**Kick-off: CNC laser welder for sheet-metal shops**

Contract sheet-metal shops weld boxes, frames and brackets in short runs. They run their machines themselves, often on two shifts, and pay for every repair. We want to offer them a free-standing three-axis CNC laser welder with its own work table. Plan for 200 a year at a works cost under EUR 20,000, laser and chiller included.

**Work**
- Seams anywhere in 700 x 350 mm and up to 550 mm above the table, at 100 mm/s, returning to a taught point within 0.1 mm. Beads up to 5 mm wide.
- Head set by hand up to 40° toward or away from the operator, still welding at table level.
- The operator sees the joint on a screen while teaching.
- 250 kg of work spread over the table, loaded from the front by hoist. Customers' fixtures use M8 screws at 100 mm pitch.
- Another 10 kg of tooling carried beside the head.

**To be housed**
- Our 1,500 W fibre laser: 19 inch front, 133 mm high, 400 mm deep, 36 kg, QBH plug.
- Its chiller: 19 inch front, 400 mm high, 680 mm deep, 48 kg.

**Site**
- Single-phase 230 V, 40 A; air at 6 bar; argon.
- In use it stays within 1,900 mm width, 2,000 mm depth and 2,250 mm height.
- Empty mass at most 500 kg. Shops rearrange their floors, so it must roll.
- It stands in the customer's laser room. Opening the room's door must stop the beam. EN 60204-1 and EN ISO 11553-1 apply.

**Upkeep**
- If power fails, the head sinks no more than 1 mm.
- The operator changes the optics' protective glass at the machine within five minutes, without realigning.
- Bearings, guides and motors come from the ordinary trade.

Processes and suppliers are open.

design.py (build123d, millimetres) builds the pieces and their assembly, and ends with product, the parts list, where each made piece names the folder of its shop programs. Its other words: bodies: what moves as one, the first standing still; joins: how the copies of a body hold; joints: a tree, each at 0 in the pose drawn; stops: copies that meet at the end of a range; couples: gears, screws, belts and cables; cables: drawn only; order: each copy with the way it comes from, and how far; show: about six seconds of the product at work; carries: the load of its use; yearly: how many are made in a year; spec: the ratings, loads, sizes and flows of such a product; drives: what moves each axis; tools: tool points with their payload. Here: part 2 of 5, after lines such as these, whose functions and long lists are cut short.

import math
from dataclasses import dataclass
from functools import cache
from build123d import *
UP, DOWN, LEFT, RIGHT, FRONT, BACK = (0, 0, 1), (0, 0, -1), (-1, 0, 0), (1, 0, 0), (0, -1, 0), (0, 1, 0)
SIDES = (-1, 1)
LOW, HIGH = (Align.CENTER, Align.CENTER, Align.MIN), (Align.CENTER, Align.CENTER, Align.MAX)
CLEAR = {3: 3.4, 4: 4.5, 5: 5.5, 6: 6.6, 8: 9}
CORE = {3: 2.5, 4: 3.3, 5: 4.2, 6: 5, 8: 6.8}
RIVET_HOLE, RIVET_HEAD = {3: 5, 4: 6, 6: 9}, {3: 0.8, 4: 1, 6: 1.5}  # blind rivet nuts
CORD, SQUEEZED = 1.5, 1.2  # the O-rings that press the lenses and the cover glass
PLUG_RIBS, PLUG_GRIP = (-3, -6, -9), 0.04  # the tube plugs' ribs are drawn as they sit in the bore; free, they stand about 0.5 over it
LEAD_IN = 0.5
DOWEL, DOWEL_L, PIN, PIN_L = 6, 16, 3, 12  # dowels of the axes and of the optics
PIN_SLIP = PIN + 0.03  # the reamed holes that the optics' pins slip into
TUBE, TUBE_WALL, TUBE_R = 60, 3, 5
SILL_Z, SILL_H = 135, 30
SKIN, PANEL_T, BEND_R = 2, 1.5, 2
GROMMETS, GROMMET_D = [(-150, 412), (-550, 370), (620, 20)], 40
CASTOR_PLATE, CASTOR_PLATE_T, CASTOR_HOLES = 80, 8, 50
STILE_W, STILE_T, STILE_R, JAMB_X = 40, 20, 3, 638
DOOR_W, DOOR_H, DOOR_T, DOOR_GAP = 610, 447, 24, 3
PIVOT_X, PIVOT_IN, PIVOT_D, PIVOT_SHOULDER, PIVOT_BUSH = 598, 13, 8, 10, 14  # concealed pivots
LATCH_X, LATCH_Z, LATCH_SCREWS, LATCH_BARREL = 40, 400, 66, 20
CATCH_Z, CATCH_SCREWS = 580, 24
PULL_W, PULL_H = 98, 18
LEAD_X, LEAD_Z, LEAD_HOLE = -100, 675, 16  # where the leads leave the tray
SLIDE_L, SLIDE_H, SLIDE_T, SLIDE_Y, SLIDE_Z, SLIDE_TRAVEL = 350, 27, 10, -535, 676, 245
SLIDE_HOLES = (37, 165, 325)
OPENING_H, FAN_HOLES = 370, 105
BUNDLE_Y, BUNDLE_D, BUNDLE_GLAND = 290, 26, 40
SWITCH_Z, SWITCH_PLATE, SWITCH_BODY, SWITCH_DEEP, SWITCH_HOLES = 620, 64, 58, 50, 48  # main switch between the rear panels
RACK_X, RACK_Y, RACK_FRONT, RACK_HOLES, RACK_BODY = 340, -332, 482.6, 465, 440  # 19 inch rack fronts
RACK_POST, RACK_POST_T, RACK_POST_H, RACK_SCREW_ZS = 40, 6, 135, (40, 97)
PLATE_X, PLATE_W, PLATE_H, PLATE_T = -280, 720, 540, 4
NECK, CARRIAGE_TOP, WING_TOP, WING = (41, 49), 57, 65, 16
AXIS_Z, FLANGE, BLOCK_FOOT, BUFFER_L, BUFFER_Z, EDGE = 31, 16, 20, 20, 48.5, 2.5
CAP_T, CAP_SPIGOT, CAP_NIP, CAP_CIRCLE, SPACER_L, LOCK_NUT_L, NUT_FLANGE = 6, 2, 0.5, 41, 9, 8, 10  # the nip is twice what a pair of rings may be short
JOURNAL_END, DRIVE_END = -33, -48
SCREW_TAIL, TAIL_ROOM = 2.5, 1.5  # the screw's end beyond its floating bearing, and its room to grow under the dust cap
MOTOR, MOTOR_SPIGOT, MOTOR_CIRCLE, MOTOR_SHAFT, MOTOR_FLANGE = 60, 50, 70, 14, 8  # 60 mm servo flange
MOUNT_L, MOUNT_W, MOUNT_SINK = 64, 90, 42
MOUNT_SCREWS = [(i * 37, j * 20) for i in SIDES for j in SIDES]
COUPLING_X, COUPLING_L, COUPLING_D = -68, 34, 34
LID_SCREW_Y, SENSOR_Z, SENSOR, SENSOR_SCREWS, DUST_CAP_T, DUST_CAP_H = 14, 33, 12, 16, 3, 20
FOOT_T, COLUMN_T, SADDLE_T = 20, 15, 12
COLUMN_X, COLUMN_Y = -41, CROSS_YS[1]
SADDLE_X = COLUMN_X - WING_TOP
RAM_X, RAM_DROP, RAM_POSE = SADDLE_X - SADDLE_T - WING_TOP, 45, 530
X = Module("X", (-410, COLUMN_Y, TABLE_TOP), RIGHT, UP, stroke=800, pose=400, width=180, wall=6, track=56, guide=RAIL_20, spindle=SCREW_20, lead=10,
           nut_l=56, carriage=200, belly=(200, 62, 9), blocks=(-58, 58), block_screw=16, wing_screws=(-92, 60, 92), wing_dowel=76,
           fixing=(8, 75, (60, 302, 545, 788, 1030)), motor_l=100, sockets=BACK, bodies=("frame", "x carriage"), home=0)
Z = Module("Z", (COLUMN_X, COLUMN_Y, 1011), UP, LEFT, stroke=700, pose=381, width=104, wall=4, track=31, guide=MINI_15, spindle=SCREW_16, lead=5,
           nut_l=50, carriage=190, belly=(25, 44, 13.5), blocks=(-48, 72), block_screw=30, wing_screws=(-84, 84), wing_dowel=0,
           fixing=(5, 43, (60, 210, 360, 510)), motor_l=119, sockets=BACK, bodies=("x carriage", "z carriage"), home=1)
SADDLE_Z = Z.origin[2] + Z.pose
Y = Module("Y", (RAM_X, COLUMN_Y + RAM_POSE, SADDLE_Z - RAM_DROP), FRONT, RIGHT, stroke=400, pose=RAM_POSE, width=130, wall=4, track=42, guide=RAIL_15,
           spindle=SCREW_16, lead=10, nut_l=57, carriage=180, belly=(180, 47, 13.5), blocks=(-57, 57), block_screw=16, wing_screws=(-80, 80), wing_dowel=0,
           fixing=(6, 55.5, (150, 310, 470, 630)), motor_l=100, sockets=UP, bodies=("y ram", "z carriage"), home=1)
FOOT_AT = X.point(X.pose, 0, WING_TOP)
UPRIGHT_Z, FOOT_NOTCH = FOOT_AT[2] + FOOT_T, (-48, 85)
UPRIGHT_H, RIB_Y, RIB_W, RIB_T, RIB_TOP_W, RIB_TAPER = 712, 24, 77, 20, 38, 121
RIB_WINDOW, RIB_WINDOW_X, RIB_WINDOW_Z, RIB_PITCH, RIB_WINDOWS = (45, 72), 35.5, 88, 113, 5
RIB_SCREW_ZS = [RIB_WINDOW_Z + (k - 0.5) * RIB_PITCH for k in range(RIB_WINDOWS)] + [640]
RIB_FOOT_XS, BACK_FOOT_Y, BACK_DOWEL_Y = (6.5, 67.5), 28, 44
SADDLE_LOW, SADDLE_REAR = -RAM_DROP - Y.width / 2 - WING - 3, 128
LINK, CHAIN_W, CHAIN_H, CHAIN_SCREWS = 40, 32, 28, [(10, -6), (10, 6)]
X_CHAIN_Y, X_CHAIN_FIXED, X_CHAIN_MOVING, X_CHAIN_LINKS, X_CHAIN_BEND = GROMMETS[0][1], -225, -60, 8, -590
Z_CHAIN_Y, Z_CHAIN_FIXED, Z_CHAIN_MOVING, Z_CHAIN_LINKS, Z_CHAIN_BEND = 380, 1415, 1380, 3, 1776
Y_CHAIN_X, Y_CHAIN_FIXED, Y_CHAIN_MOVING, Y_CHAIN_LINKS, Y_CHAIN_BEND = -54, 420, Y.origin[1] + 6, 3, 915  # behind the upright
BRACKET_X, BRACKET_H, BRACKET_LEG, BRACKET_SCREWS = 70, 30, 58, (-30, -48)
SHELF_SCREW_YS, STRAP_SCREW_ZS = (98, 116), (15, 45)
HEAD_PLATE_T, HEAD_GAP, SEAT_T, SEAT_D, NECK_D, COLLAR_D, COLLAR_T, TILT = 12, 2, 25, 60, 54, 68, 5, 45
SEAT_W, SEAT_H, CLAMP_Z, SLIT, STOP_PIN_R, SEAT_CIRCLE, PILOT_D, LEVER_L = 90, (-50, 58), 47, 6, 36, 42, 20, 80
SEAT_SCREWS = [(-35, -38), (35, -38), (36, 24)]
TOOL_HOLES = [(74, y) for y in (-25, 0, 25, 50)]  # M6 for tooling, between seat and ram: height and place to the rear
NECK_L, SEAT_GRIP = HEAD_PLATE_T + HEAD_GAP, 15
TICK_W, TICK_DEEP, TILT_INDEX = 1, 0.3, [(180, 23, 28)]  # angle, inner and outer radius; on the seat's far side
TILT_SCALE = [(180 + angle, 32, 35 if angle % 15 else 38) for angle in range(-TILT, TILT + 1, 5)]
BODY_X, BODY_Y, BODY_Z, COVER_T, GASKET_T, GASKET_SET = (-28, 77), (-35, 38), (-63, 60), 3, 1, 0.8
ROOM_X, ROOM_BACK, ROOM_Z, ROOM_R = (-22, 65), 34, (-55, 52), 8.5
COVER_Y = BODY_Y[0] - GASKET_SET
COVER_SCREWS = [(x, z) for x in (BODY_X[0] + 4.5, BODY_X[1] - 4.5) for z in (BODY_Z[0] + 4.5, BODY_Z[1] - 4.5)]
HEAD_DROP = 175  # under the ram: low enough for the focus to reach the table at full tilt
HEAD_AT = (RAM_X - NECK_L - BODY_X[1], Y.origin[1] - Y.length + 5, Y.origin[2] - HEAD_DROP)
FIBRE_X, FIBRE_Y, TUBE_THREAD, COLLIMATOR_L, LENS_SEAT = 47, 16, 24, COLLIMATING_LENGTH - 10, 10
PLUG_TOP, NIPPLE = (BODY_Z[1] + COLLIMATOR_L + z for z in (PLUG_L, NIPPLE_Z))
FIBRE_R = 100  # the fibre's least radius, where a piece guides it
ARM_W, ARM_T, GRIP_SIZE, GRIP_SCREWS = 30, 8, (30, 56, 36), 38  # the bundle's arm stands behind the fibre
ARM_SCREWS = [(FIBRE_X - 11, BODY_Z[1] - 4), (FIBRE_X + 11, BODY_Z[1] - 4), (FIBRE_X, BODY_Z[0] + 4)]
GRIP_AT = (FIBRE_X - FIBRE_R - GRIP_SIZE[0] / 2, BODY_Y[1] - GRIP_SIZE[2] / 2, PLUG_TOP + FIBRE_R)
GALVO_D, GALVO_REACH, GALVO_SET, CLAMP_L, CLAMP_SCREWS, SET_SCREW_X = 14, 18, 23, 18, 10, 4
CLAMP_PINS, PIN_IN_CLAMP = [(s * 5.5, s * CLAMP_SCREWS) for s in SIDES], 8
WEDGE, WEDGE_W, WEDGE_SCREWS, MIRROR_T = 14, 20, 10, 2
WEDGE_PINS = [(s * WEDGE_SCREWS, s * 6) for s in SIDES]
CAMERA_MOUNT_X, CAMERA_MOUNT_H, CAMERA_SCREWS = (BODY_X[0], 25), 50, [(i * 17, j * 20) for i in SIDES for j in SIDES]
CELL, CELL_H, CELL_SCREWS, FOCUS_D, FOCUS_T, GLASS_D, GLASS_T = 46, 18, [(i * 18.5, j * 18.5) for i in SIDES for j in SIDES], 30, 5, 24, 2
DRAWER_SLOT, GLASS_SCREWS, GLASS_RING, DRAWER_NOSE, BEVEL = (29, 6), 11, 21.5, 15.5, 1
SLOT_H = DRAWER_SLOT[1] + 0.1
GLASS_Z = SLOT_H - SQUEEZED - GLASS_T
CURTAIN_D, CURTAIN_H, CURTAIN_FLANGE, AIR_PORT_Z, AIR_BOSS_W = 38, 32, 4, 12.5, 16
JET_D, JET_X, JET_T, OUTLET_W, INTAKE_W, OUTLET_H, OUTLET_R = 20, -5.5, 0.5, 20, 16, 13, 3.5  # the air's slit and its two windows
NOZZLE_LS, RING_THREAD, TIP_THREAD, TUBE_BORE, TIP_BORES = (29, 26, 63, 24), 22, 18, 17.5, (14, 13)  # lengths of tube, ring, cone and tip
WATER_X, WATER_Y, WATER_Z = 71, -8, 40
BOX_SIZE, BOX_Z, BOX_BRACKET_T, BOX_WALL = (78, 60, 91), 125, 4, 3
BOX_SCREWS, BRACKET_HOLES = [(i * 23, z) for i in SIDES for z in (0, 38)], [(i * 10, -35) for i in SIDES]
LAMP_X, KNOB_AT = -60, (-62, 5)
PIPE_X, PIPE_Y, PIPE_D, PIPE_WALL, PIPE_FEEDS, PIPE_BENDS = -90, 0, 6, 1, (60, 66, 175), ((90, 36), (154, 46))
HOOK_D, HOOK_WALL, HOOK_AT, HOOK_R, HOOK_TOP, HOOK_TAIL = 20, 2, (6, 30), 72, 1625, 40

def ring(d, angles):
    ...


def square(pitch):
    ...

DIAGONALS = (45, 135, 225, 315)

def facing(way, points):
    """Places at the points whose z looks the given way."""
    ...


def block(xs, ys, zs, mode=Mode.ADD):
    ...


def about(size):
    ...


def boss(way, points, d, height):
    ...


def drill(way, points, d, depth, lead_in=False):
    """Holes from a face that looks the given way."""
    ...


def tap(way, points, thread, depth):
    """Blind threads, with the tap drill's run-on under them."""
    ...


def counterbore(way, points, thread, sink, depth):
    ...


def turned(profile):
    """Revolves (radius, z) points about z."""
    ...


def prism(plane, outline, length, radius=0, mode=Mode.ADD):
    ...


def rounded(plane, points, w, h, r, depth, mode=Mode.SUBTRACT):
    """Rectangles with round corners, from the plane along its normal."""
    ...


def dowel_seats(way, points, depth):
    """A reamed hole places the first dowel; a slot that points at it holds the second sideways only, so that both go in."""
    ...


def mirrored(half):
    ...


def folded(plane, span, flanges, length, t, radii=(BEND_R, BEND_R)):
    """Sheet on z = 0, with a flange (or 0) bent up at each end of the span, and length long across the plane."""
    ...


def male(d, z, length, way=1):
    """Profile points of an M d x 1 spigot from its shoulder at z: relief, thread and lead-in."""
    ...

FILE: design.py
@cache
def make_motor_mount():
    with BuildPart() as mount:
        rounded(Plane.XY, [(0, 0)], MOTOR, MOUNT_W, 3, MOUNT_L, Mode.ADD)
        drill(UP, [(0, 0, MOUNT_L)], MOTOR_SPIGOT, MOUNT_L, lead_in=True)
        drill(DOWN, [(0, 0, 0)], MOTOR_SPIGOT, 1, lead_in=True)
        counterbore(UP, [(x, y, MOUNT_L) for y, x in MOUNT_SCREWS], 5, MOUNT_SINK, MOUNT_L)
        tap(UP, [(x, y, MOUNT_L) for x, y in ring(MOTOR_CIRCLE, DIAGONALS)], 5, 10)
        rounded(Plane.YZ.offset(MOTOR / 2 - 12), [(0, 34)], 28, 34, 5.5, 12)  # reaches the coupling's screws
    return mount.part


def bearing_cap_profile(s):
    """Presses the outer rings before its flange can seat, and pilots the motor mount."""
    bore, spigot, rim, end = s.fixed.outside / 2 - 3, s.fixed.outside / 2 - 0.03, MOTOR_SPIGOT / 2 - 0.02, -CAP_SPIGOT - CAP_NIP
    return [(bore, end), (spigot - 0.3, end), (spigot, end + 0.3), (spigot, 0), (rim, 0), (rim, CAP_T - LEAD_IN), (rim - LEAD_IN, CAP_T), (bore, CAP_T)]


@cache
def make_bearing_cap(s):
    with BuildPart() as cap:
        turned(bearing_cap_profile(s))
        drill(UP, [(x, y, CAP_T) for x, y in ring(CAP_CIRCLE, DIAGONALS)], CLEAR[4], CAP_T)
    return cap.part


def spacer_profile(s):
    bore, rim = s.journal / 2 + 0.05, s.journal / 2 + 2.5
    return [(bore, 0), (rim, 0), (rim, SPACER_L - 0.3), (rim - 0.3, SPACER_L), (bore + 0.3, SPACER_L), (bore, SPACER_L - 0.3)]


@cache
def make_spacer(s):
    with BuildPart() as spacer:
        turned(spacer_profile(s))
    return spacer.part


def dust_cap_profile(m):
    r = m.spindle.floating.outside / 2
    spigot, rim, end = r - 0.05, r + 7, -m.dust_cap_spigot
    crown = [(r - 1, DUST_CAP_T), (r - 1, DUST_CAP_H - 1), (r - 2, DUST_CAP_H), (0, DUST_CAP_H)] if m is Z else [(0, DUST_CAP_T)]
    return [(0, end), (spigot - LEAD_IN, end), (spigot, end + LEAD_IN), (spigot, 0), (rim, 0), (rim, DUST_CAP_T - LEAD_IN), (rim - LEAD_IN, DUST_CAP_T), *crown]


def make_dust_cap(m):
    with BuildPart() as cap:
        turned(dust_cap_profile(m))
        drill(UP, [(0, y, DUST_CAP_T) for y in m.dust_cap_screws], CLEAR[3], DUST_CAP_T)
    return cap.part


# ---------------------------------------------------------------- upright and saddle

def on_foot(points):
    return [(x - FOOT_AT[0], y - FOOT_AT[1]) for x, y in points]


RIB_X, RIB_BACK = COLUMN_X + COLUMN_T, COLUMN_Y + RIB_Y + RIB_T / 2
COLUMN_SCREWS = ([(COLUMN_X + COLUMN_T / 2, COLUMN_Y + s * BACK_FOOT_Y) for s in SIDES]
                 + [(RIB_X + x, COLUMN_Y + s * RIB_Y) for x in RIB_FOOT_XS for s in SIDES])
COLUMN_DOWELS = [(COLUMN_X + COLUMN_T / 2, COLUMN_Y + s * BACK_DOWEL_Y) for s in SIDES]
FOOT_CHAIN_SCREWS = [(X_CHAIN_MOVING - x, X_CHAIN_Y + y) for x, y in CHAIN_SCREWS]


def make_column_foot():
    """The Z motor hangs in its notch, and its ear carries the X chain."""
    (left, right), (front, rear) = about(X.carriage), about(X.width + 2 * WING + 4)
    (notch, _), (ear_x, ear_y) = on_foot([(COLUMN_X, COLUMN_Y), (X_CHAIN_MOVING + 12, X_CHAIN_Y + CHAIN_W / 2 + 4)])
    outline = [(left, front), (right, front), (right, rear), (ear_x, rear), (ear_x, ear_y), (left, ear_y), (left, FOOT_NOTCH[1]), (notch, FOOT_NOTCH[1]),
               (notch, FOOT_NOTCH[0]), (left, FOOT_NOTCH[0])]
    with BuildPart() as foot:
        prism(Plane.XY, outline, FOOT_T, 6.5)
        counterbore(UP, [(x, y, FOOT_T) for x, y in X.wing_holes], 6, 7, FOOT_T)
        for pair in (X.wing_dowels, on_foot(COLUMN_DOWELS)):
            dowel_seats(UP, [(x, y, FOOT_T) for x, y in pair], FOOT_T)
        counterbore(DOWN, [(x, y, 0) for x, y in on_foot(COLUMN_SCREWS)], 6, 7, FOOT_T)
        tap(UP, [(x, y, FOOT_T) for x, y in on_foot(FOOT_CHAIN_SCREWS)], 4, 9)
    return foot.part


Z_FIXINGS, Z_DOWELS = ([(y, Z.origin[2] + x - UPRIGHT_Z) for x, y in holes] for holes in (Z.fixing_holes, Z.fixing_dowels))
RIB_SCREWS = [(s * RIB_Y, z) for s in SIDES for z in RIB_SCREW_ZS]


def make_back_plate():
    with BuildPart() as plate:
        block((0, COLUMN_T), about(Z.width), (0, UPRIGHT_H))
        drill(RIGHT, [(COLUMN_T, y, z) for y, z in Z_FIXINGS], CLEAR[5], COLUMN_T)
        dowel_seats(RIGHT, [(COLUMN_T, y, z) for y, z in Z_DOWELS], COLUMN_T)
        counterbore(LEFT, [(0, y, z) for y, z in RIB_SCREWS], 6, 7, COLUMN_T)
        tap(DOWN, [(COLUMN_T / 2, s * BACK_FOOT_Y, 0) for s in SIDES], 6, 14)
        drill(DOWN, [(COLUMN_T / 2, s * BACK_DOWEL_Y, 0) for s in SIDES], DOWEL, DOWEL_L / 2 + 3)
    return plate.part


@cache
def make_rib():
    face = Plane.XZ.offset(-RIB_T / 2)
    with BuildPart() as rib:
        prism(face, [(0, 0), (RIB_W, 0), (RIB_W, UPRIGHT_H - RIB_TAPER), (RIB_TOP_W, UPRIGHT_H), (0, UPRIGHT_H)], RIB_T)
        rounded(face, [(RIB_WINDOW_X, RIB_WINDOW_Z + k * RIB_PITCH) for k in range(RIB_WINDOWS)], *RIB_WINDOW, 5.5, RIB_T)
        tap(LEFT, [(0, 0, z) for z in RIB_SCREW_ZS], 6, 14)
        tap(DOWN, [(x, 0, 0) for x in RIB_FOOT_XS], 6, 14)
        tap(BACK, [(BRACKET_X + x - RIB_X, RIB_T / 2, Z_CHAIN_FIXED + 10 - UPRIGHT_Z) for x in BRACKET_SCREWS], 4, 9)
    return rib.part


def make_chain_bracket():
    """Holds the fixed end of the Z chain behind the rear rib; the bend lies at x = 0."""
    with BuildPart() as bracket:
        folded(Plane.XZ, (-BRACKET_LEG, PLATE_T), (0, Z_CHAIN_Y + CHAIN_W / 2 - RIB_BACK), BRACKET_H, PLATE_T, (PLATE_T, PLATE_T))
        drill(DOWN, [(x, 0, 0) for x in BRACKET_SCREWS], CLEAR[4], PLATE_T)
        drill(LEFT, [(0, 0, Z_CHAIN_Y - RIB_BACK + y) for _, y in CHAIN_SCREWS], 4, PLATE_T)
    return bracket.part


RAM_SCREWS, RAM_DOWELS = ([(-RAM_DROP - y, -x) for x, y in holes] for holes in (Y.wing_holes, Y.wing_dowels))


def make_saddle():
    """Joins the Z and Y carriages back to back: x up, y to the rear, z toward the ram."""
    high, front = Z.carriage / 2, -Y.carriage / 2
    with BuildPart() as saddle:
        prism(Plane.XY, [(SADDLE_LOW, front), (high, front), (high, SADDLE_REAR), (SADDLE_LOW, SADDLE_REAR)], SADDLE_T, 6.5)
        counterbore(UP, [(x, y, SADDLE_T) for x, y in Z.wing_holes], 6, 6.5, SADDLE_T)
        drill(UP, [(x, y, SADDLE_T) for x, y in RAM_SCREWS], CLEAR[6], SADDLE_T)
        for pair in (Z.wing_dowels, RAM_DOWELS):
            dowel_seats(UP, [(x, y, SADDLE_T) for x, y in pair], SADDLE_T)
        drill(UP, [(Z_CHAIN_MOVING + x - SADDLE_Z, Z_CHAIN_Y + y - COLUMN_Y, SADDLE_T) for x, y in CHAIN_SCREWS], 4, SADDLE_T)
        tap(LEFT, [(SADDLE_LOW, y, SADDLE_T / 2) for y in SHELF_SCREW_YS], 4, 9)
    return saddle.part


SHELF_SCREWS = [(SADDLE_X - SADDLE_T / 2 - Y_CHAIN_X, COLUMN_Y + y - Y_CHAIN_FIXED) for y in SHELF_SCREW_YS]
STRAP_SCREWS = [(RAM_X + z - Y_CHAIN_X, Y.origin[1] + FLANGE / 2 - Y_CHAIN_MOVING) for z in STRAP_SCREW_ZS]


def chain_plate(fixings):
    """Carries an end of the Y chain, which starts at the origin and runs along y."""
    left, front = fixings[0][0] - 6, fixings[0][1] - 7
    prism(Plane.XY, [(left, front), (CHAIN_W / 2, front), (CHAIN_W / 2, LINK - 15), (left, LINK - 15)], PLATE_T, 4)
    drill(DOWN, [(x, y, 0) for x, y in fixings], CLEAR[4], PLATE_T)
    drill(DOWN, [(y, x, 0) for x, y in CHAIN_SCREWS], 4, PLATE_T)


def make_chain_shelf():
    with BuildPart() as shelf:
        chain_plate(SHELF_SCREWS)
    return shelf.part


def make_chain_strap():
    with BuildPart() as strap:
        chain_plate(STRAP_SCREWS)
    return strap.part


# ---------------------------------------------------------------- tilt seat

Y_FIXINGS, Y_DOWELS = ([(HEAD_DROP - y, Y.origin[1] - x - HEAD_AT[1]) for x, y in holes] for holes in (Y.fixing_holes, Y.fixing_dowels))


def make_head_plate():
    """Stiffens the ram's back and hangs the head from its end: origin on the tilt axis, x up, y to the rear, z toward the head."""
    (under, over), low, side = [HEAD_DROP + v for v in about(Y.width)], SEAT_H[0] - 5, SEAT_W / 2 + 5
    nose, tail, slot = Y.origin[1] - Y.length - FLANGE - HEAD_AT[1], Y_FIXINGS[0][1] + 20, TILT - 0.3
    with BuildPart() as plate:
        prism(Plane.XY, [(low, -side), (SEAT_H[1], -side), (under, nose), (over, nose), (over, tail), (under, tail), (under, 2 * side), (low, side)],
              HEAD_PLATE_T, 6.5)
        counterbore(UP, [(x, y, HEAD_PLATE_T) for x, y in Y_FIXINGS + [(z, y) for y, z in SEAT_SCREWS]], 6, 6.5, HEAD_PLATE_T)
        dowel_seats(UP, [(x, y, HEAD_PLATE_T) for x, y in Y_DOWELS], HEAD_PLATE_T)
        drill(UP, [(0, 0, HEAD_PLATE_T)], NECK_D + 2, HEAD_PLATE_T)
        tap(DOWN, [(x, y, 0) for x, y in TOOL_HOLES], 6, 8)  # blind: the head tilts close to the other face
        with BuildSketch(Plane.XY.offset(HEAD_PLATE_T)):  # the stop pin's slot
            SlotArc(Edge.make_circle(STOP_PIN_R, Plane.XY, 180 - slot, 180 + slot), DOWEL + 0.4)
        extrude(amount=-5, mode=Mode.SUBTRACT)
    return plate.part


def engrave(ticks):
    with BuildSketch(Plane.XY.offset(SEAT_T)) as marks:
        for angle, inner, outer in ticks:
            with PolarLocations((inner + outer) / 2, 1, angle):
                SlotCenterToCenter(outer - inner, TICK_W)
    extrude(marks.sketch, -TICK_DEEP, mode=Mode.SUBTRACT)


def make_fixed_seat():
    """A slit clamp under the ram: x up, y to the front, z away from the head plate."""
    with BuildPart() as seat:
        rounded(Plane.XY, [(sum(SEAT_H) / 2, 0)], SEAT_H[1] - SEAT_H[0], SEAT_W, 6, SEAT_T, Mode.ADD)
        drill(UP, [(0, 0, SEAT_T)], SEAT_D, SEAT_T, lead_in=True)
        drill(DOWN, [(0, 0, 0)], COLLAR_D + 0.5, COLLAR_T + 0.1)
        block((0, SEAT_H[1]), about(SLIT), (0, SEAT_T), Mode.SUBTRACT)
        drill(BACK, [(CLAMP_Z, SEAT_W / 2, SEAT_T / 2)], CLEAR[8], SEAT_W / 2)
        tap(BACK, [(CLAMP_Z, -SLIT / 2, SEAT_T / 2)], 8, 20)
        tap(DOWN, [(z, -y, 0) for y, z in SEAT_SCREWS], 6, 13)
        engrave(TILT_SCALE)
    return seat.part


ROTATING_SEAT = [(0, -NECK_L - 2), (PILOT_D / 2 - 0.02 - LEAD_IN, -NECK_L - 2), (PILOT_D / 2 - 0.02, -NECK_L - 1.5), (PILOT_D / 2 - 0.02, -NECK_L),
                 (NECK_D / 2 - LEAD_IN, -NECK_L), (NECK_D / 2, LEAD_IN - NECK_L), (NECK_D / 2, 0), (COLLAR_D / 2 - LEAD_IN, 0), (COLLAR_D / 2, LEAD_IN),
                 (COLLAR_D / 2, COLLAR_T), (SEAT_D / 2 - 0.02, COLLAR_T), (SEAT_D / 2 - 0.02, SEAT_T - LEAD_IN), (SEAT_D / 2 - 0.02 - LEAD_IN, SEAT_T),
                 (0, SEAT_T)]


def make_rotating_seat():
    """Its collar is shut in between fixed seat and head plate; its neck reaches through the plate to the head."""
    with BuildPart() as seat:
        turned(ROTATING_SEAT)
        counterbore(UP, [(x, y, SEAT_T) for x, y in ring(SEAT_CIRCLE, DIAGONALS)], 5, SEAT_T + NECK_L - SEAT_GRIP, SEAT_T + NECK_L)
        engrave(TILT_INDEX)
    return seat.part


# ---------------------------------------------------------------- head

GALVO_1_X, GALVO_2_Z = FIBRE_X - GALVO_SET, -GALVO_SET
KEY_HOLE = (GALVO_1_X + SET_SCREW_X, FIBRE_Y, BODY_Z[0])
WATER_PORTS = [(UP, (WATER_X, WATER_Y, BODY_Z[1]), BODY_Z[1] - WATER_Z), (BACK, (WATER_X, BODY_Y[1], WATER_Z), BODY_Y[1] - WATER_Y)]
OPTICS_PINS = {BACK: [(GALVO_1_X + along, BODY_Y[1], across) for along, across in CLAMP_PINS],
               RIGHT: [(BODY_X[1], across, GALVO_2_Z + along) for along, across in CLAMP_PINS], UP: [(x, y, BODY_Z[1]) for x, y in WEDGE_PINS]}


def optics_room(plane, depth):
    rounded(plane, [(sum(ROOM_X) / 2, sum(ROOM_Z) / 2)], ROOM_X[1] - ROOM_X[0], ROOM_Z[1] - ROOM_Z[0], ROOM_R, depth)


def make_head_body():
    with BuildPart() as body:
        block(BODY_X, BODY_Y, BODY_Z)
        optics_room(Plane.XZ.offset(-ROOM_BACK), ROOM_BACK - BODY_Y[0])
        tap(FRONT, [(x, BODY_Y[0], z) for x, z in COVER_SCREWS], 3, 7)
        top, bottom, right, left = BODY_Z[1] - ROOM_Z[1], ROOM_Z[0] - BODY_Z[0], BODY_X[1] - ROOM_X[1], ROOM_X[0] - BODY_X[0]
        back = BODY_Y[1] - ROOM_BACK
        drill(UP, [(FIBRE_X, FIBRE_Y, BODY_Z[1])], TUBE_THREAD, top + 3)
        drill(UP, [(0, 0, BODY_Z[1])], 11, top)  # the camera's view
        counterbore(UP, [(s * WEDGE_SCREWS, 0, BODY_Z[1]) for s in SIDES], 3, 3.5, top)
        drill(UP, [(x, y, BODY_Z[1]) for x, y in CAMERA_SCREWS], 4, top + 3)
        drill(DOWN, [(0, 0, BODY_Z[0])], FOCUS_D - 4, bottom)
        drill(DOWN, [(x, y, BODY_Z[0]) for x, y in CELL_SCREWS], 3, bottom + 5)
        drill(DOWN, [KEY_HOLE], 4, bottom)  # plugged; a key reaches the first galvanometer's set screw through it
        drill(RIGHT, [(BODY_X[1], 0, 0)], PILOT_D, 2.5, lead_in=True)
        drill(RIGHT, [(BODY_X[1], y, z) for y, z in ring(SEAT_CIRCLE, DIAGONALS)], 5, right)
        drill(RIGHT, [(BODY_X[1], 0, -STOP_PIN_R)], DOWEL, right)
        counterbore(RIGHT, [(BODY_X[1], s * CLAMP_SCREWS, GALVO_2_Z) for s in SIDES], 3, 6, right)
        drill(BACK, [(GALVO_1_X, BODY_Y[1], s * CLAMP_SCREWS) for s in SIDES], CLEAR[3], back)
        for way, d, wall in ((BACK, PIN_SLIP, back), (RIGHT, PIN_SLIP, right), (UP, PIN, top)):  # the mirror holder's pins are pressed in here
            drill(way, OPTICS_PINS[way], d, wall)
        drill(BACK, [(0, BODY_Y[1], 30)], 12, back)  # M12 socket for the galvanometers
        tap(BACK, [(x, BODY_Y[1], z) for x, z in ARM_SCREWS], 4, 9.5)
        drill(LEFT, [(BODY_X[0], PIPE_Y, 0)], 8.2, left)
        for way, port, depth in WATER_PORTS:  # cooling water runs through the thick wall
            drill(way, [port], CORE[5], depth + 5)
            drill(way, [port], 5, 7)
    return body.part


def cover_sheet(t):
    rounded(Plane.XY, [(sum(BODY_X) / 2, sum(BODY_Z) / 2)], BODY_X[1] - BODY_X[0], BODY_Z[1] - BODY_Z[0], 2, t, Mode.ADD)
    drill(DOWN, [(x, z, 0) for x, z in COVER_SCREWS], CLEAR[3], t)


def make_head_cover():
    with BuildPart() as cover:
        cover_sheet(COVER_T)
    return cover.part


def make_cover_gasket():
    with BuildPart() as gasket:
        cover_sheet(GASKET_T)
        optics_room(Plane.XY, GASKET_T)
    return gasket.part


def make_bundle_arm():
    """Follows the fibre's bend from the head's back to the bundle's clamp, so that no pull reaches plug or hoses; y is up."""
    x, _, z = GRIP_AT
    with BuildPart() as arm:
        with BuildSketch():
            with BuildLine():
                Line((FIBRE_X, BODY_Z[0] - 2), (FIBRE_X, PLUG_TOP))
                RadiusArc((FIBRE_X, PLUG_TOP), (FIBRE_X - FIBRE_R, z), -FIBRE_R)
            trace(line_width=ARM_W)
            with Locations((x, z)):
                RectangleRounded(*GRIP_SIZE[:2], 4)
        extrude(amount=ARM_T)
        drill(DOWN, [(*point, 0) for point in ARM_SCREWS], CLEAR[4], ARM_T)
        drill(DOWN, [(FIBRE_X, NIPPLE, 0)], 10, ARM_T)  # the plug's cooling hose
        drill(DOWN, [(x, z + s * GRIP_SCREWS / 2, 0) for s in SIDES], 6, ARM_T)
    return arm.part


@cache
def make_galvo_clamp():
    """The galvanometer lies along x, GALVO_REACH above the wall."""
    top = GALVO_REACH + GALVO_D / 2 + 2
    with BuildPart() as clamp:
        block(about(CLAMP_L), about(2 * CLAMP_SCREWS + 8), (0, top))
        drill(RIGHT, [(CLAMP_L / 2, 0, GALVO_REACH)], GALVO_D, CLAMP_L, lead_in=True)
        tap(DOWN, [(0, s * CLAMP_SCREWS, 0) for s in SIDES], 3, 7)
        drill(DOWN, [(x, y, 0) for x, y in CLAMP_PINS], PIN, PIN_IN_CLAMP + 1)
        drill(FRONT, [(SET_SCREW_X, -CLAMP_SCREWS - 4, GALVO_REACH)], 3, CLAMP_SCREWS + 4)
    return clamp.part


MIRROR_BACK = round(MIRROR_T * math.sqrt(2), 2)


def make_mirror_holder():
    with BuildPart() as holder:
        prism(Plane.XZ.offset(-WEDGE_W / 2),
              [(-WEDGE, ROOM_Z[1]), (-WEDGE, MIRROR_BACK - WEDGE + 1), (1 - WEDGE, MIRROR_BACK - WEDGE + 1), (WEDGE, MIRROR_BACK + WEDGE),
               (WEDGE, ROOM_Z[1])], WEDGE_W)
        drill(UP, [(0, 0, ROOM_Z[1])], 11, ROOM_Z[1] + WEDGE)
        tap(UP, [(s * WEDGE_SCREWS, 0, ROOM_Z[1]) for s in SIDES], 3, 7)
        drill(UP, [(x, y, ROOM_Z[1]) for x, y in WEDGE_PINS], PIN_SLIP, 6)
    return holder.part


COLLIMATOR_TUBE = [(8, -7), *male(TUBE_THREAD, 0, 7, -1)[::-1], (17, 0), (17, COLLIMATOR_L - 1), (16, COLLIMATOR_L), (TUBE_THREAD / 2, COLLIMATOR_L),
                   (TUBE_THREAD / 2, COLLIMATOR_L - 10),
                   (TUBE_THREAD / 2 - 0.5, COLLIMATOR_L - 10), (TUBE_THREAD / 2 - 0.5, COLLIMATOR_L - 13), (10.05, COLLIMATOR_L - 13), (10.05, LENS_SEAT),
                   (8, LENS_SEAT)]
LENS_SPACER_L = COLLIMATOR_L - 8 - LENS_SEAT - 3 - SQUEEZED
LENS_SPACER = [(8.5, 0), (9.7, 0), (10, 0.3), (10, LENS_SPACER_L), (8.5, LENS_SPACER_L)]
NOZZLE_TUBE = [(TUBE_BORE / 2, 8), *male(TUBE_THREAD, 0, 8)[::-1], (14, 0), (14, -NOZZLE_LS[0]), *male(RING_THREAD, -NOZZLE_LS[0], 10, -1),
               (TUBE_BORE / 2, -NOZZLE_LS[0] - 10)]
NOZZLE_RING = [(RING_THREAD / 2, 0), (13, 0), (13.5, -0.5), (13.5, 0.5 - NOZZLE_LS[1]), (13, -NOZZLE_LS[1]), (RING_THREAD / 2, -NOZZLE_LS[1])]
CONE_BORE = TIP_THREAD - 1
NOZZLE_CONE = [(CONE_BORE / 2, 10), *male(RING_THREAD, 0, 10)[::-1], (12.5, 0), (12.5, 30 - NOZZLE_LS[2]), (10.5, -NOZZLE_LS[2]), (TIP_THREAD / 2, -NOZZLE_LS[2]),
               (TIP_THREAD / 2, 10 - NOZZLE_LS[2]), (CONE_BORE / 2, 10 - NOZZLE_LS[2])]
# to pass the whole wobble
NOZZLE_TIP = [(TIP_BORES[0] / 2, 8), *male(TIP_THREAD, 0, 8)[::-1], (10, 0), (10, -3), (7.5, -NOZZLE_LS[3]), (TIP_BORES[1] / 2, -NOZZLE_LS[3]),
              (TIP_BORES[1] / 2, -12), (TIP_BORES[0] / 2, -12)]
PIPE_ARM_L = BODY_X[0] - PIPE_X + 10
PIPE_ARM = [(0, -13.5), *male(8, -3.5, 10, -1)[::-1], (4, -3.5), (4, 0), (6, 0), (6, PIPE_ARM_L - 0.5), (5.5, PIPE_ARM_L), (0, PIPE_ARM_L)]
GAS_NOZZLE = [(3.05, -8), (5, -8), (5.5, -7.5), (5.5, 26), (3.5, 40), (2.1, 40), (2.1, 0), (3.05, 0)]


def make_collimator_tube():
    with BuildPart() as piece:
        turned(COLLIMATOR_TUBE)
    return piece.part


def make_lens_spacer():
    with BuildPart() as piece:
        turned(LENS_SPACER)
    return piece.part


def make_nozzle_tube():
    with BuildPart() as piece:
        turned(NOZZLE_TUBE)
    return piece.part


def make_nozzle_ring():
    with BuildPart() as piece:
        turned(NOZZLE_RING)
    return piece.part


def make_nozzle_cone():
    with BuildPart() as piece:
        turned(NOZZLE_CONE)
    return piece.part


def make_nozzle_tip():
    with BuildPart() as piece:
        turned(NOZZLE_TIP)
    return piece.part


def make_gas_nozzle():
    with BuildPart() as piece:
        turned(GAS_NOZZLE)
    return piece.part


def make_pipe_arm():
    with BuildPart() as arm:
        turned(PIPE_ARM)
        drill(RIGHT, [(6, 0, PIPE_ARM_L - 10)], PIPE_D + 0.1, 12)
        drill(UP, [(0, 0, PIPE_ARM_L)], 4, 10)
    return arm.part


def pipe_line():
    """Side-blow pipe, down from its upper end, as (x, z) edges."""
    with BuildLine() as line:
        edge = Line((0, 0), (0, -PIPE_FEEDS[0]))
        for (angle, radius), feed, hand in zip(PIPE_BENDS, PIPE_FEEDS[1:], SIDES):
            edge = JernArc(edge @ 1, edge % 1, radius, hand * angle)
            edge = Line(edge @ 1, edge @ 1 + (edge % 1) * feed)
    return line.wire(), edge @ 1, edge % 1


def make_gas_pipe():
    path = Plane.XZ * pipe_line()[0]
    with BuildPart() as pipe:
        with BuildSketch():
            Circle(PIPE_D / 2)
            Circle(PIPE_D / 2 - PIPE_WALL, mode=Mode.SUBTRACT)
        sweep(path=path)
    return pipe.part


def make_camera_mount():
    front = COVER_Y - COVER_T
    with BuildPart() as mount:
        block(CAMERA_MOUNT_X, (front - 8, 28), (0, CAMERA_MOUNT_H))
        block((BODY_X[0] + 9, CAMERA_MOUNT_X[1]), (front - 8, front - 0.5), (-28, 0))
        drill(UP, [(0, 0, CAMERA_MOUNT_H)], 11, CAMERA_MOUNT_H)
        drill(UP, [(0, 0, CAMERA_MOUNT_H)], TUBE_THREAD - 1, 36)
        drill(UP, [(0, 0, CAMERA_MOUNT_H)], TUBE_THREAD, 10)
        counterbore(UP, [(x, y, CAMERA_MOUNT_H) for x, y in CAMERA_SCREWS], 4, CAMERA_MOUNT_H - 23, CAMERA_MOUNT_H)
        tap(LEFT, [(BODY_X[0], y, BOX_Z + z - BODY_Z[1]) for y, z in BRACKET_HOLES], 4, 8)
    return mount.part


def make_lens_cell():
    with BuildPart() as cell:
        rounded(Plane.XY, [(0, 0)], CELL, CELL, 3, CELL_H, Mode.ADD)
        drill(UP, [(0, 0, CELL_H)], GLASS_D - 3, CELL_H)
        drill(UP, [(0, 0, CELL_H)], FOCUS_D + 0.1, FOCUS_T + SQUEEZED, lead_in=True)
        rounded(Plane.XY, [(0, -CELL / 2)], DRAWER_SLOT[0] + 0.2, CELL + 32, 4.5, SLOT_H)
        with BuildSketch(Plane.XZ.offset(CELL / 2)) as mouth:  # leads the glass's seal in
            with Locations((0, SLOT_H - BEVEL / 2)):
                SlotOverall(DRAWER_SLOT[0], 3 * BEVEL)
        extrude(mouth.sketch, -1.2 * BEVEL, taper=45, mode=Mode.SUBTRACT)
        drill(UP, [(x, y, CELL_H) for x, y in CELL_SCREWS], CLEAR[3], CELL_H)
        tap(FRONT, [(s * GLASS_SCREWS, -CELL / 2, 10) for s in SIDES], 3, 5)
    return cell.part


def make_glass_drawer():
    """The O-ring on the glass keeps it seated, and seals it against the lens cell."""
    w, h = DRAWER_SLOT
    with BuildPart() as drawer:
        rounded(Plane.XY, [(0, 0)], w, 2 * DRAWER_NOSE, 5, h, Mode.ADD)
        block(about(w), (-CELL / 2 - 4, 0), (0, h))
        block(about(w), (-CELL / 2 - 4, -CELL / 2), (0, 15))
        prism(Plane.YZ.offset(-w / 2), [(DRAWER_NOSE - BEVEL, h), (DRAWER_NOSE, h - BEVEL), (DRAWER_NOSE, h)], w, mode=Mode.SUBTRACT)
        drill(UP, [(0, 0, h)], GLASS_D - 3, h)
        drill(UP, [(0, 0, h)], GLASS_RING + 2 * CORD, h - GLASS_Z)
        drill(FRONT, [(s * GLASS_SCREWS, -CELL / 2 - 4, 10) for s in SIDES], CLEAR[3], 4)
    return drawer.part


def make_air_curtain():
    """A slit fans the air across under the glass and out at the right; it draws room air in at the rear, and not through the nozzle."""
    with BuildPart() as curtain:
        with BuildSketch() as barrel:
            Circle(CURTAIN_D / 2)
            Rectangle(CELL / 2, AIR_BOSS_W, align=(Align.MAX, Align.CENTER))  # a flat for the fitting's seal
            fillet(barrel.vertices().filter_by_position(Axis.X, -CURTAIN_D / 2, -CURTAIN_D / 4), 5.5)
        extrude(amount=-CURTAIN_H)
        rounded(Plane.XY.offset(-CURTAIN_FLANGE), [(0, 0)], CELL, CELL, 3, CURTAIN_FLANGE, Mode.ADD)
        drill(DOWN, [(0, 0, -CURTAIN_H)], GLASS_D - 3, CURTAIN_H)
        drill(DOWN, [(0, 0, -CURTAIN_H)], TUBE_THREAD - 1, 12)
        drill(DOWN, [(0, 0, -CURTAIN_H)], TUBE_THREAD, 9.5)
        drill(UP, [(x, y, 0) for x, y in CELL_SCREWS], CLEAR[3], CURTAIN_FLANGE)
        tap(LEFT, [(-CELL / 2, 0, -AIR_PORT_Z)], 5, 7)
        drill(UP, [(JET_X, 0, JET_T / 2 - AIR_PORT_Z)], JET_D, JET_T)
        rounded(Plane.YZ, [(0, -AIR_PORT_Z)], OUTLET_W, OUTLET_H, OUTLET_R, CURTAIN_D / 2)
        rounded(Plane.XZ, [(0, -AIR_PORT_Z)], INTAKE_W, OUTLET_H, OUTLET_R, -CURTAIN_D / 2)
    return curtain.part


def make_box_bracket():
    """x across the head, y up from the camera block's middle."""
    with BuildPart() as bracket:
        rounded(Plane.XY, [(0, -2)], BOX_SIZE[1], BOX_SIZE[2] + 6, 3, BOX_BRACKET_T, Mode.ADD)
        drill(DOWN, [(x, y, 0) for x, y in BRACKET_HOLES], CLEAR[4], BOX_BRACKET_T)
        drill(DOWN, [(x, y, 0) for x, y in BOX_SCREWS], CLEAR[3], BOX_BRACKET_T)
        drill(DOWN, [(0, 25, 0)], 18, BOX_BRACKET_T)  # leads
    return bracket.part


def make_camera_block():
    """Holds the crosshair generator, its dimmer and the emission lamp; open toward its bracket at x = 0."""
    length, w, h = BOX_SIZE
    with BuildPart() as box:
        block((-length, 0), about(w), about(h))
        fillet(box.edges().filter_by(Axis.X) + box.faces().sort_by(Axis.X)[0].edges(), 3)
        block((BOX_WALL - length, 0), about(w - 2 * BOX_WALL), about(h - 2 * BOX_WALL), Mode.SUBTRACT)
        for y, z in BOX_SCREWS:
            block((-14, 0), (y - 4.5, y + 4.5), (z - 5, z + 5))
        drill(RIGHT, [(0, y, z) for y, z in BOX_SCREWS], 2.3, 11)
        drill(UP, [(LAMP_X, 0, h / 2)], 12, BOX_WALL)
        drill(FRONT, [(KNOB_AT[0], -w / 2, KNOB_AT[1])], 8, BOX_WALL)
    return box.part


# ---------------------------------------------------------------- bought: fasteners

CAP_HEAD, BUTTON_HEAD, KEY = {3: 5.5, 4: 7, 5: 8.5, 6: 10, 8: 13}, {3: 5.7, 4: 7.6, 5: 9.5, 6: 10.5}, {3: 2.5, 4: 3, 5: 4, 6: 5, 8: 6}


def hexagon(z, flats, height, mode=Mode.ADD):
    with BuildSketch(Plane.XY.offset(z)) as shape:
        RegularPolygon(flats / 2, 6, major_radius=False)
    extrude(shape.sketch, height, mode=mode)


def shank(d, length):
    return [(0, -length), (0.4 * d, -length), (d / 2, 0.1 * d - length)]


@cache
def make_screw(standard, d, length):
    with BuildPart() as screw:
        if standard == "ISO4762":
            top, key, r = d, KEY[d], CAP_HEAD[d] / 2
            head = [(d / 2, 0), (r, 0), (r, 0.9 * d), (r - 0.1 * d, d)]
        elif standard == "ISO7380":
            top, key, r = 0.55 * d, 0.6 * d, BUTTON_HEAD[d] / 2
            head = [(d / 2, 0), (r, 0), (r, 0.08 * d), (0.75 * r, 0.36 * d), (0.42 * d, top)]
        elif standard == "ISO10642":
            top, key, head = 0, 0.6 * d, [(d / 2, -0.62 * d), (1.12 * d, 0)]
        elif standard == "ISO4026":
            top, key, head = 0, 0.5 * d, [(d / 2, 0)]
        else:
            top, key, head = 0.8 * d, 0.6 * d, [(d / 2, 0), (0.96 * d, 0), (0.96 * d, 0.5 * d), (0.6 * d, 0.8 * d)]
        turned([*shank(d, length), *head, (0, top)])
        hexagon(top, key, -0.4 * d, Mode.SUBTRACT)
    return screw.part


@cache
def make_nut(d, flats, height):
    with BuildPart() as nut:
        hexagon(0, flats, height)
        drill(DOWN, [(0, 0, 0)], d, height)
    return nut.part


@cache
def make_ring(bore, d, height):
    """Standoffs, washers, bearing rings and the like."""
    with BuildPart() as piece:
        turned([(bore / 2, 0), (d / 2, 0), (d / 2, height), (bore / 2, height)])
    return piece.part


@cache
def make_pin(d, length):
    with BuildPart() as pin:
        Cylinder(d / 2, length, align=LOW)
        chamfer(pin.edges().filter_by(GeomType.CIRCLE).sort_by(Axis.Z)[-1], 0.1 * d)
    return pin.part


@cache
def make_clinch_nut(d, body, spigot):
    with BuildPart() as nut:
        turned([(d / 2, -0.9), (spigot / 2, -0.9), (spigot / 2, 0), (body / 2, 0), (body / 2, 2), (d / 2, 2)])
    return nut.part


RIVET_NUTS = {3: (8, 3.2, 6.9), 4: (9, 4.2, 8.7), 6: (13, 4.7, 11.2)}  # head, start and end of the thread, as set

@cache
def make_rivet_nut(d):
    # without the collar that folds behind the wall
    head, start, end = RIVET_NUTS[d]
    with BuildPart() as nut:
        turned([(d / 2, -end), (RIVET_HOLE[d] / 2, -end), (RIVET_HOLE[d] / 2, 0), (head / 2, 0), (head / 2, RIVET_HEAD[d]), (0.6 * d, RIVET_HEAD[d]),
                (0.6 * d, -start), (d / 2, -start)])
    return nut.part


@cache
def make_o_ring(bore):
    with BuildPart() as seal:
        Torus((bore + CORD) / 2, CORD / 2)
    return seal.part


@cache
def make_pivot_screw():
    with BuildPart() as screw:
        turned([*shank(6, PIVOT_SHOULDER + 11), (3, -PIVOT_SHOULDER), (PIVOT_D / 2, -PIVOT_SHOULDER), (PIVOT_D / 2, 0), (6.5, 0), (6.5, 5.5), (0, 5.5)])
        hexagon(5.5, 4, -3, Mode.SUBTRACT)
    return screw.part


# ---------------------------------------------------------------- bought: guides and drives

def rail_section(g, play=0):
    w, n, h = g.width / 2 + play, g.waist / 2 + play, g.height
    return mirrored([(w, -play), (w, 0.45 * h), (n, 0.58 * h), (n, 0.68 * h), (w, 0.8 * h), (w, h + play)])


@cache
def make_rail(m):
    g = m.guide
    with BuildPart() as rail:
        prism(Plane.YZ.offset(-m.rail_l / 2), rail_section(g), m.rail_l)
        drill(UP, [(x, 0, g.height) for x in m.rail_holes], g.screw + 0.5, g.height)
        drill(UP, [(x, 0, g.height) for x in m.rail_holes], g.head, g.sink)
    return rail.part


@cache
def make_guide_block(g):
    with BuildPart() as body:
        block(about(g.steel_l), about(g.block_w), (g.gap, g.total))
        block(about(g.block_l), about(g.block_w - 1), (g.gap, g.total - 1))  # end caps and wipers
        prism(Plane.YZ.offset(-g.block_l / 2), rail_section(g, 0.02), g.block_l, mode=Mode.SUBTRACT)
        drill(UP, [(i * g.holes[0] / 2, j * g.holes[1] / 2, g.total) for i in SIDES for j in SIDES], g.screw, g.deep)
    return body.part


def make_ball_screw(m):
    """The ball thread is drawn at its major diameter; z = 0 is the thrust shoulder."""
    s, start, end = m.spindle, -m.thrust_x, m.length - m.thrust_x
    far, seat = s.floating.bore / 2, end + s.floating.width
    with BuildPart() as screw:
        turned([(0, start + DRIVE_END), (s.drive / 2 - LEAD_IN, start + DRIVE_END), (s.drive / 2, start + DRIVE_END + LEAD_IN),
                (s.drive / 2, start + JOURNAL_END), (s.journal / 2, start + JOURNAL_END),
                (s.journal / 2, 0), (s.d / 2, 0), (s.d / 2, end), (far, end), (far, seat), (far - 0.3, seat), (far - 0.3, seat + 1.1), (far, seat + 1.1),
                (far, seat + SCREW_TAIL - LEAD_IN), (far - LEAD_IN, seat + SCREW_TAIL), (0, seat + SCREW_TAIL)])
    return screw.part


def make_ball_nut(m):
    s = m.spindle
    with BuildPart() as nut:
        Cylinder(s.flange_d / 2, NUT_FLANGE, align=HIGH)
        Box(s.flats, s.flange_d, NUT_FLANGE, align=HIGH, mode=Mode.INTERSECT)
        Cylinder(s.nut_d / 2, m.nut_l - NUT_FLANGE, align=LOW)
        drill(UP, [(z, y, 0) for y, z in m.nut_holes], CLEAR[s.bolt], NUT_FLANGE)
        drill(DOWN, [(0, 0, -NUT_FLANGE)], s.d + 0.4, m.nut_l)
    return nut.part


@cache
def make_inner_ring(b):
    return make_ring(b.bore, b.parting, b.width)


@cache
def make_outer_ring(b):
    return make_ring(b.parting + 0.04, b.outside, b.width)


@cache
def make_lock_nut(s):
    with BuildPart() as nut:
        hexagon(0, s.journal + 7, LOCK_NUT_L)
        drill(DOWN, [(0, 0, 0)], s.journal, LOCK_NUT_L)
    return nut.part


@cache
def make_circlip(s):
    with BuildPart() as clip:
        turned([(s.floating.bore / 2 - 0.3, 0), (s.floating.bore / 2 + 2, 0), (s.floating.bore / 2 + 2, 1), (s.floating.bore / 2 - 0.3, 1)])
        block((0, s.floating.bore), about(2), (0, 1), Mode.SUBTRACT)
    return clip.part


@cache
def make_coupling(s):
    """Two slit clamping hubs and a disc pack."""
    with BuildPart() as coupling:
        Cylinder(COUPLING_D / 2, COUPLING_L, align=LOW)
        with Locations((0, 0, COUPLING_L / 2)):
            Cylinder(COUPLING_D / 2, 6, mode=Mode.SUBTRACT)
            Cylinder(COUPLING_D / 2 - 3, 6)
        drill(DOWN, [(0, 0, 0)], MOTOR_SHAFT, 19)
        drill(UP, [(0, 0, COUPLING_L)], s.drive, COUPLING_L)
        for zs in ((0, 12), (COUPLING_L - 12, COUPLING_L)):
            block(about(1), (0, COUPLING_D), zs, Mode.SUBTRACT)
            drill(LEFT, [(-COUPLING_D / 2, 11.5, sum(zs) / 2)], 6, 11)
    return coupling.part


def make_motor(m):
    """Stator and case, with power and encoder sockets on +x; the brake lengthens the Z motor."""
    a, cover = MOTOR / 2, 24 - m.motor_l
    with BuildPart() as motor:
        rounded(Plane.XY.offset(-MOTOR_FLANGE), [(0, 0)], MOTOR, MOTOR, 3, MOTOR_FLANGE, Mode.ADD)
        prism(Plane.XY.offset(cover), mirrored([(a - 12, -a), (a - 12, 8 - a), (a - 8, 12 - a), (a, 12 - a), (a, a - 12), (a - 8, a - 12), (a - 12, a - 8),
                                                (a - 12, a)]), -cover - MOTOR_FLANGE)
        boss(DOWN, [(0, 0, cover)], MOTOR - 4, 24)  # encoder
        boss(UP, [(0, 0, 0)], MOTOR_SPIGOT - 0.02, 3)
        for z in (-35, cover - 12):
            block((a - 6, a + 12), about(18), (z - 9, z + 9))
        drill(UP, [(x, y, 0) for x, y in ring(MOTOR_CIRCLE, DIAGONALS)], CLEAR[5], MOTOR_FLANGE)
        drill(UP, [(0, 0, 3)], MOTOR_SHAFT + 0.06, 3 - cover - 2)
        drill(UP, [(0, 0, -14)], 31, 44)
    return motor.part


@cache
def make_motor_rotor():
    with BuildPart() as rotor:
        turned([(0, -70), (MOTOR_SHAFT / 2, -70), (MOTOR_SHAFT / 2, -57.9), (15, -57.9), (15, -14.1), (MOTOR_SHAFT / 2, -14.1), (MOTOR_SHAFT / 2, 29.5),
                (MOTOR_SHAFT / 2 - LEAD_IN, 30), (0, 30)])
    return rotor.part


@cache
def make_buffer():
    with BuildPart() as buffer:
        turned([*shank(4, 7), (2, 0), (5, 0), (5, BUFFER_L - 1), (4, BUFFER_L), (0, BUFFER_L)])
    return buffer.part


@cache
def make_sensor():
    with BuildPart() as sensor:
        Box(30, 13, SENSOR, align=LOW)
        drill(DOWN, [(s * SENSOR_SCREWS / 2, 0, 0) for s in SIDES], CLEAR[3], SENSOR)
    return sensor.part


@cache
def make_chain_run(links):
    """A straight row of drag chain links along x; the first is the end bracket, open at the top."""
    length, inner = links * LINK, about(CHAIN_W - 6)
    with BuildPart() as chain:
        block((0, length), about(CHAIN_W), (0, CHAIN_H))
        block((0, length), inner, (2, CHAIN_H - 2), Mode.SUBTRACT)
        block((0, LINK - 10), inner, (2, CHAIN_H), Mode.SUBTRACT)
        for k in range(1, links):
            block((k * LINK + 6, k * LINK + 28), inner, (0, CHAIN_H), Mode.SUBTRACT)
            for s in SIDES:
                with Locations(*facing((0, s, 0), [(k * LINK + 17, s * CHAIN_W / 2, CHAIN_H / 2)])):  # pivot
                    Cylinder(6, 1, align=HIGH, mode=Mode.SUBTRACT)
                    Cylinder(4.5, 1, align=HIGH)
                block((k * LINK - 0.5, k * LINK + 0.5), (s * (CHAIN_W / 2 - 1.5), s * CHAIN_W / 2), (0, CHAIN_H), Mode.SUBTRACT)
        drill(DOWN, [(x, y, 0) for x, y in CHAIN_SCREWS], CLEAR[4], 2)
    return chain.part


# ---------------------------------------------------------------- bought: cabinet fittings

@cache
def make_levelling_foot():
    with BuildPart() as foot:
        turned([(0, 0), (52, 0), (52, 7), (46, 13), (22, 25), (15, 27), (15, 32), (10, 32), (10, 183), (8, 185), (0, 185)])
        hexagon(32, 26, 12)
    return foot.part


CASTOR_WHEEL, CASTOR_AXLE = 60, (20, -48)


@cache
def make_castor_fork():
    with BuildPart() as fork:
        rounded(Plane.XY.offset(-3), [(0, 0)], 66, 66, 6, 3, Mode.ADD)
        boss(DOWN, [(0, 0, -3)], 46, 12)
        for y in (-14.5, 17.5):
            prism(Plane.XZ.offset(-y), [(-14, -12), (14, -12), (CASTOR_AXLE[0] + 11, CASTOR_AXLE[1] - 8), (CASTOR_AXLE[0] - 9, CASTOR_AXLE[1] - 8)], 3, 3)
        boss(BACK, [(CASTOR_AXLE[0], -19, CASTOR_AXLE[1])], 10, 38)
        drill(UP, [(x, y, 0) for x, y in square(CASTOR_HOLES)], CLEAR[6], 3)
    return fork.part


@cache
def make_castor_wheel():
    r = CASTOR_WHEEL / 2
    with BuildPart() as wheel:
        turned([(5.05, -14), (12, -14), (14, -10), (r - 8, -10), (r - 7, -13), (r - 2, -13), (r, -10), (r, 10), (r - 2, 13), (r - 7, 13), (r - 8, 10), (14, 10),
                (12, 14), (5.05, 14)])
    return wheel.part


LATCH_REACH = 45


def make_latch():
    with BuildPart() as latch:
        rounded(Plane.XY.offset(-6), [(0, 0)], 28, 90, 3, 6, Mode.ADD)
        boss(UP, [(0, 0, 0)], LATCH_BARREL, LATCH_REACH - 0.1)
        rounded(Plane.XY.offset(-6), [(0, 0)], 18, 54, 3, 4)
        drill(DOWN, [(0, 0, -6)], 10, LATCH_REACH + 6)
        drill(UP, [(0, s * LATCH_SCREWS / 2, 0) for s in SIDES], 4, 5.5)
    return latch.part


def make_latch_grip():
    with BuildPart() as grip:
        turned([(0, -5.5), (8, -5.5), (8, -2.1), (4.97, -2.1), (4.97, LATCH_REACH), (0, LATCH_REACH)])
        block(about(3), about(15), (-11, -5.5))
        block(about(6.9), about(6.9), (LATCH_REACH, LATCH_REACH + 2.8))
        drill(UP, [(0, 0, LATCH_REACH + 2.8)], 4, 10.8)
    return grip.part


def make_latch_cam():
    with BuildPart() as cam:
        rounded(Plane.XY, [(-12, 0)], 42, 16, 6, 3, Mode.ADD)
        block(about(7), about(7), (0, 3), Mode.SUBTRACT)
    return cam.part


def make_magnetic_catch():
    with BuildPart() as catch:
        block((0, 14), (-DOOR_T + PANEL_T - STILE_T / 2, 7), about(36))
        drill(LEFT, [(0, 0, s * CATCH_SCREWS / 2) for s in SIDES], CLEAR[3], 14)
    return catch.part


def make_drawer_pull():
    with BuildPart() as pull:
        rounded(Plane.XY.offset(-2), [(0, 0)], PULL_W + 8, PULL_H + 6, 2, 2, Mode.ADD)
        rounded(Plane.XY, [(0, 0)], PULL_W - 0.2, PULL_H - 0.2, 2, 13, Mode.ADD)
        prism(Plane.YZ.offset(-15), mirrored([(PULL_H / 2 + 0.4, PANEL_T + 0.05), (PULL_H / 2 - 0.2, 6)]), 30)  # barbs
        rounded(Plane.XY.offset(-2), [(0, 0)], PULL_W - 3, PULL_H - 3, 1, 13.5)
    return pull.part


@cache
def make_slide_outer():
    h = SLIDE_H / 2
    with BuildPart() as rail:
        prism(Plane.YZ, mirrored([(h, 0), (h, 8), (h - 2, 8), (h - 2, 6.5), (h - 1, 6.5), (h - 1, 3.4), (h - 2, 3.4), (h - 2, 1)]), SLIDE_L)
        block((SLIDE_L - 1, SLIDE_L), about(SLIDE_H - 2), (1, 8))  # the stop behind the drawer
        drill(DOWN, [(x, 0, 0) for x in SLIDE_HOLES], CLEAR[4], 1)
    return rail.part


@cache
def make_slide_inner():
    h = SLIDE_H / 2 - 2.05
    with BuildPart() as rail:
        prism(Plane.YZ, mirrored([(h, SLIDE_T), (h, 6.45), (h + 1, 6.45), (h + 1, 3.45), (h - 1, 3.45), (h - 1, SLIDE_T - 1)]), SLIDE_L - 1)
        drill(UP, [(x, 0, SLIDE_T) for x in SLIDE_HOLES], CLEAR[4], 1)
    return rail.part


@cache
def make_grommet():
    r = GROMMET_D / 2
    with BuildPart() as grommet:
        turned([(r - 3, -12), (r - 1, -12), (r, -10), (r, -6), (r + 0.6, -3), (r + 0.6, -SKIN), (r, -SKIN), (r, 0), (r + 4, 0), (r + 3, 3), (r - 3, 3)])
    return grommet.part


def make_lead_grommet():
    r = LEAD_HOLE / 2
    with BuildPart() as grommet:
        turned([(r - 2.5, -4), (r, -4), (r + 0.6, -2.5), (r + 0.6, -PANEL_T), (r, -PANEL_T), (r, 0), (r + 2.5, 0), (r + 2, 2), (r - 2.5, 2)])
    return grommet.part


@cache
def make_tube_plug():
    with BuildPart() as plug:
        rounded(Plane.XY, [(0, 0)], TUBE, SILL_H, TUBE_R, 3, Mode.ADD)
        rounded(Plane.XY.offset(-12), [(0, 0)], TUBE - 2 * TUBE_WALL - 1.6, SILL_H - 2 * TUBE_WALL - 1.6, TUBE_R - TUBE_WALL, 12, Mode.ADD)
        for z in PLUG_RIBS:
            rounded(Plane.XY.offset(z - 0.8), [(0, 0)], TUBE - 2 * (TUBE_WALL - PLUG_GRIP), SILL_H - 2 * (TUBE_WALL - PLUG_GRIP),
                    TUBE_R - TUBE_WALL + PLUG_GRIP, 0.8, Mode.ADD)
        rounded(Plane.XY.offset(-12), [(0, 0)], TUBE - 10, SILL_H - 10, 1, 12)
    return plug.part


def make_hook_plug():
    r, bore = HOOK_D / 2, HOOK_D / 2 - HOOK_WALL
    barbs = [point for z in PLUG_RIBS for point in ((bore - 0.8, z), (bore + PLUG_GRIP, z), (bore + PLUG_GRIP, z - 0.8), (bore - 0.8, z - 2))]
    with BuildPart() as plug:
        turned([(0, 3), (r - 1, 3), (r, 2), (r, 0), (bore - 0.8, 0), *barbs, (bore - 2, PLUG_RIBS[-1] - 2), (bore - 2, 0), (0, 0)])
    return plug.part


@cache
def make_fan():
    with BuildPart() as fan:
        rounded(Plane.XY, [(0, 0)], 120, 120, 6, 25, Mode.ADD)
        drill(DOWN, [(0, 0, 0)], 114, 25)
        boss(UP, [(0, 0, 2)], 44, 23)
        block(about(116), about(5), (22, 25))
        with Locations((0, 0, 12)), PolarLocations(37, 7):
            Box(36, 24, 1.5, rotation=(35, 0, 0))
        drill(DOWN, [(x, y, 0) for x, y in square(FAN_HOLES)], 4, 25)
    return fan.part


STOP_HEAD = ((15, 0), (15, 10), (11, 10), (11, 18), (20, 18), (20, 24), (14, 30), (0, 31))
BUTTON_HEAD_22 = ((14.5, 0), (14.5, 9), (11, 10), (11, 12), (0, 12))
UNION_HEAD = ((14, 0), (14, 5), (12, 5), (13, 8), (13, 20), (9, 26), (0, 26))
LAMP_HEAD = ((9, 0), (9, 6), (7, 8), (7, 16), (11, 20), (11, 38), (6, 47), (0, 48))
DIMMER_HEAD = ((7.5, 0), (7.5, 3), (6.5, 12), (0, 12))


@cache
def make_panel_unit(head, d=22, behind=42, grip=None, bore=0):
    """A switch, lamp or gland on a threaded barrel; the panel's face is z = 0."""
    with BuildPart() as unit:
        turned([(0, -behind), (d / 2 - 1, -behind), (d / 2 - 1, -12), (d / 2, -12), (d / 2, 0), *head])
        if grip:
            block(about(grip[0]), about(grip[1]), (head[-1][1], head[-1][1] + grip[2]))
        if bore:
            drill(DOWN, [(0, 0, -behind)], bore, behind + head[-1][1])
    return unit.part


def make_mains_gland():
    with BuildPart() as gland:
        turned([(0, -9), (12.5, -9), (12.5, 0), (13, 0), (13, 10), (15, 10), (15, 24), (11, 30), (0, 30)])
        hexagon(0, 30, 7)
        drill(DOWN, [(0, 0, -9)], 14, 39)
    return gland.part


def make_bundle_gland():
    r = BUNDLE_GLAND / 2
    with BuildPart() as gland:
        turned([(0, -10), (r, -10), (r, 0), (r + 1, 0), (r + 1, 10), (r + 2, 10), (r + 2, 22), (r - 3, 28), (0, 28)])
        hexagon(0, 46, 7)
        drill(DOWN, [(0, 0, -10)], BUNDLE_D, 38)
    return gland.part


def make_main_switch():
    """The contact stack behind the wall, whose outer face is z = 0."""
    with BuildPart() as stack:
        rounded(Plane.XY.offset(-SWITCH_DEEP), [(0, 0)], SWITCH_BODY, SWITCH_BODY, 2, SWITCH_DEEP - SKIN, Mode.ADD)
        drill(UP, [(x, y, -SKIN) for x, y in square(SWITCH_HOLES)], 4, 12)
    return stack.part


def make_main_switch_handle():
    with BuildPart() as handle:
        rounded(Plane.XY, [(0, 0)], SWITCH_PLATE, SWITCH_PLATE, 4, 6, Mode.ADD)
        boss(UP, [(0, 0, 6)], 38, 8)
        block(about(10), about(44), (6, 32))
        boss(DOWN, [(0, 0, 0)], 8, SKIN)
        drill(UP, [(x, y, 6) for x, y in square(SWITCH_HOLES)], CLEAR[4], 6)
    return handle.part


# ---------------------------------------------------------------- bought: what stands in the cabinet

def rack_unit(length, height):
    """Origin under the middle of the front, which bolts to the rack posts."""
    block(about(RACK_BODY), (0, length), (0, height))
    block(about(RACK_FRONT), (-3, 0), (0, height))
    drill(FRONT, [(s * RACK_HOLES / 2, -3, RACK_POST_H / 2 + j * (RACK_SCREW_ZS[1] - RACK_SCREW_ZS[0]) / 2) for s in SIDES for j in SIDES], 7, 3)
    for s in SIDES:  # handles
        block((s * 200, s * 210), (-33, -3), (20, 113))
        block((s * 200, s * 210), (-24, -3), (29, 104), Mode.SUBTRACT)
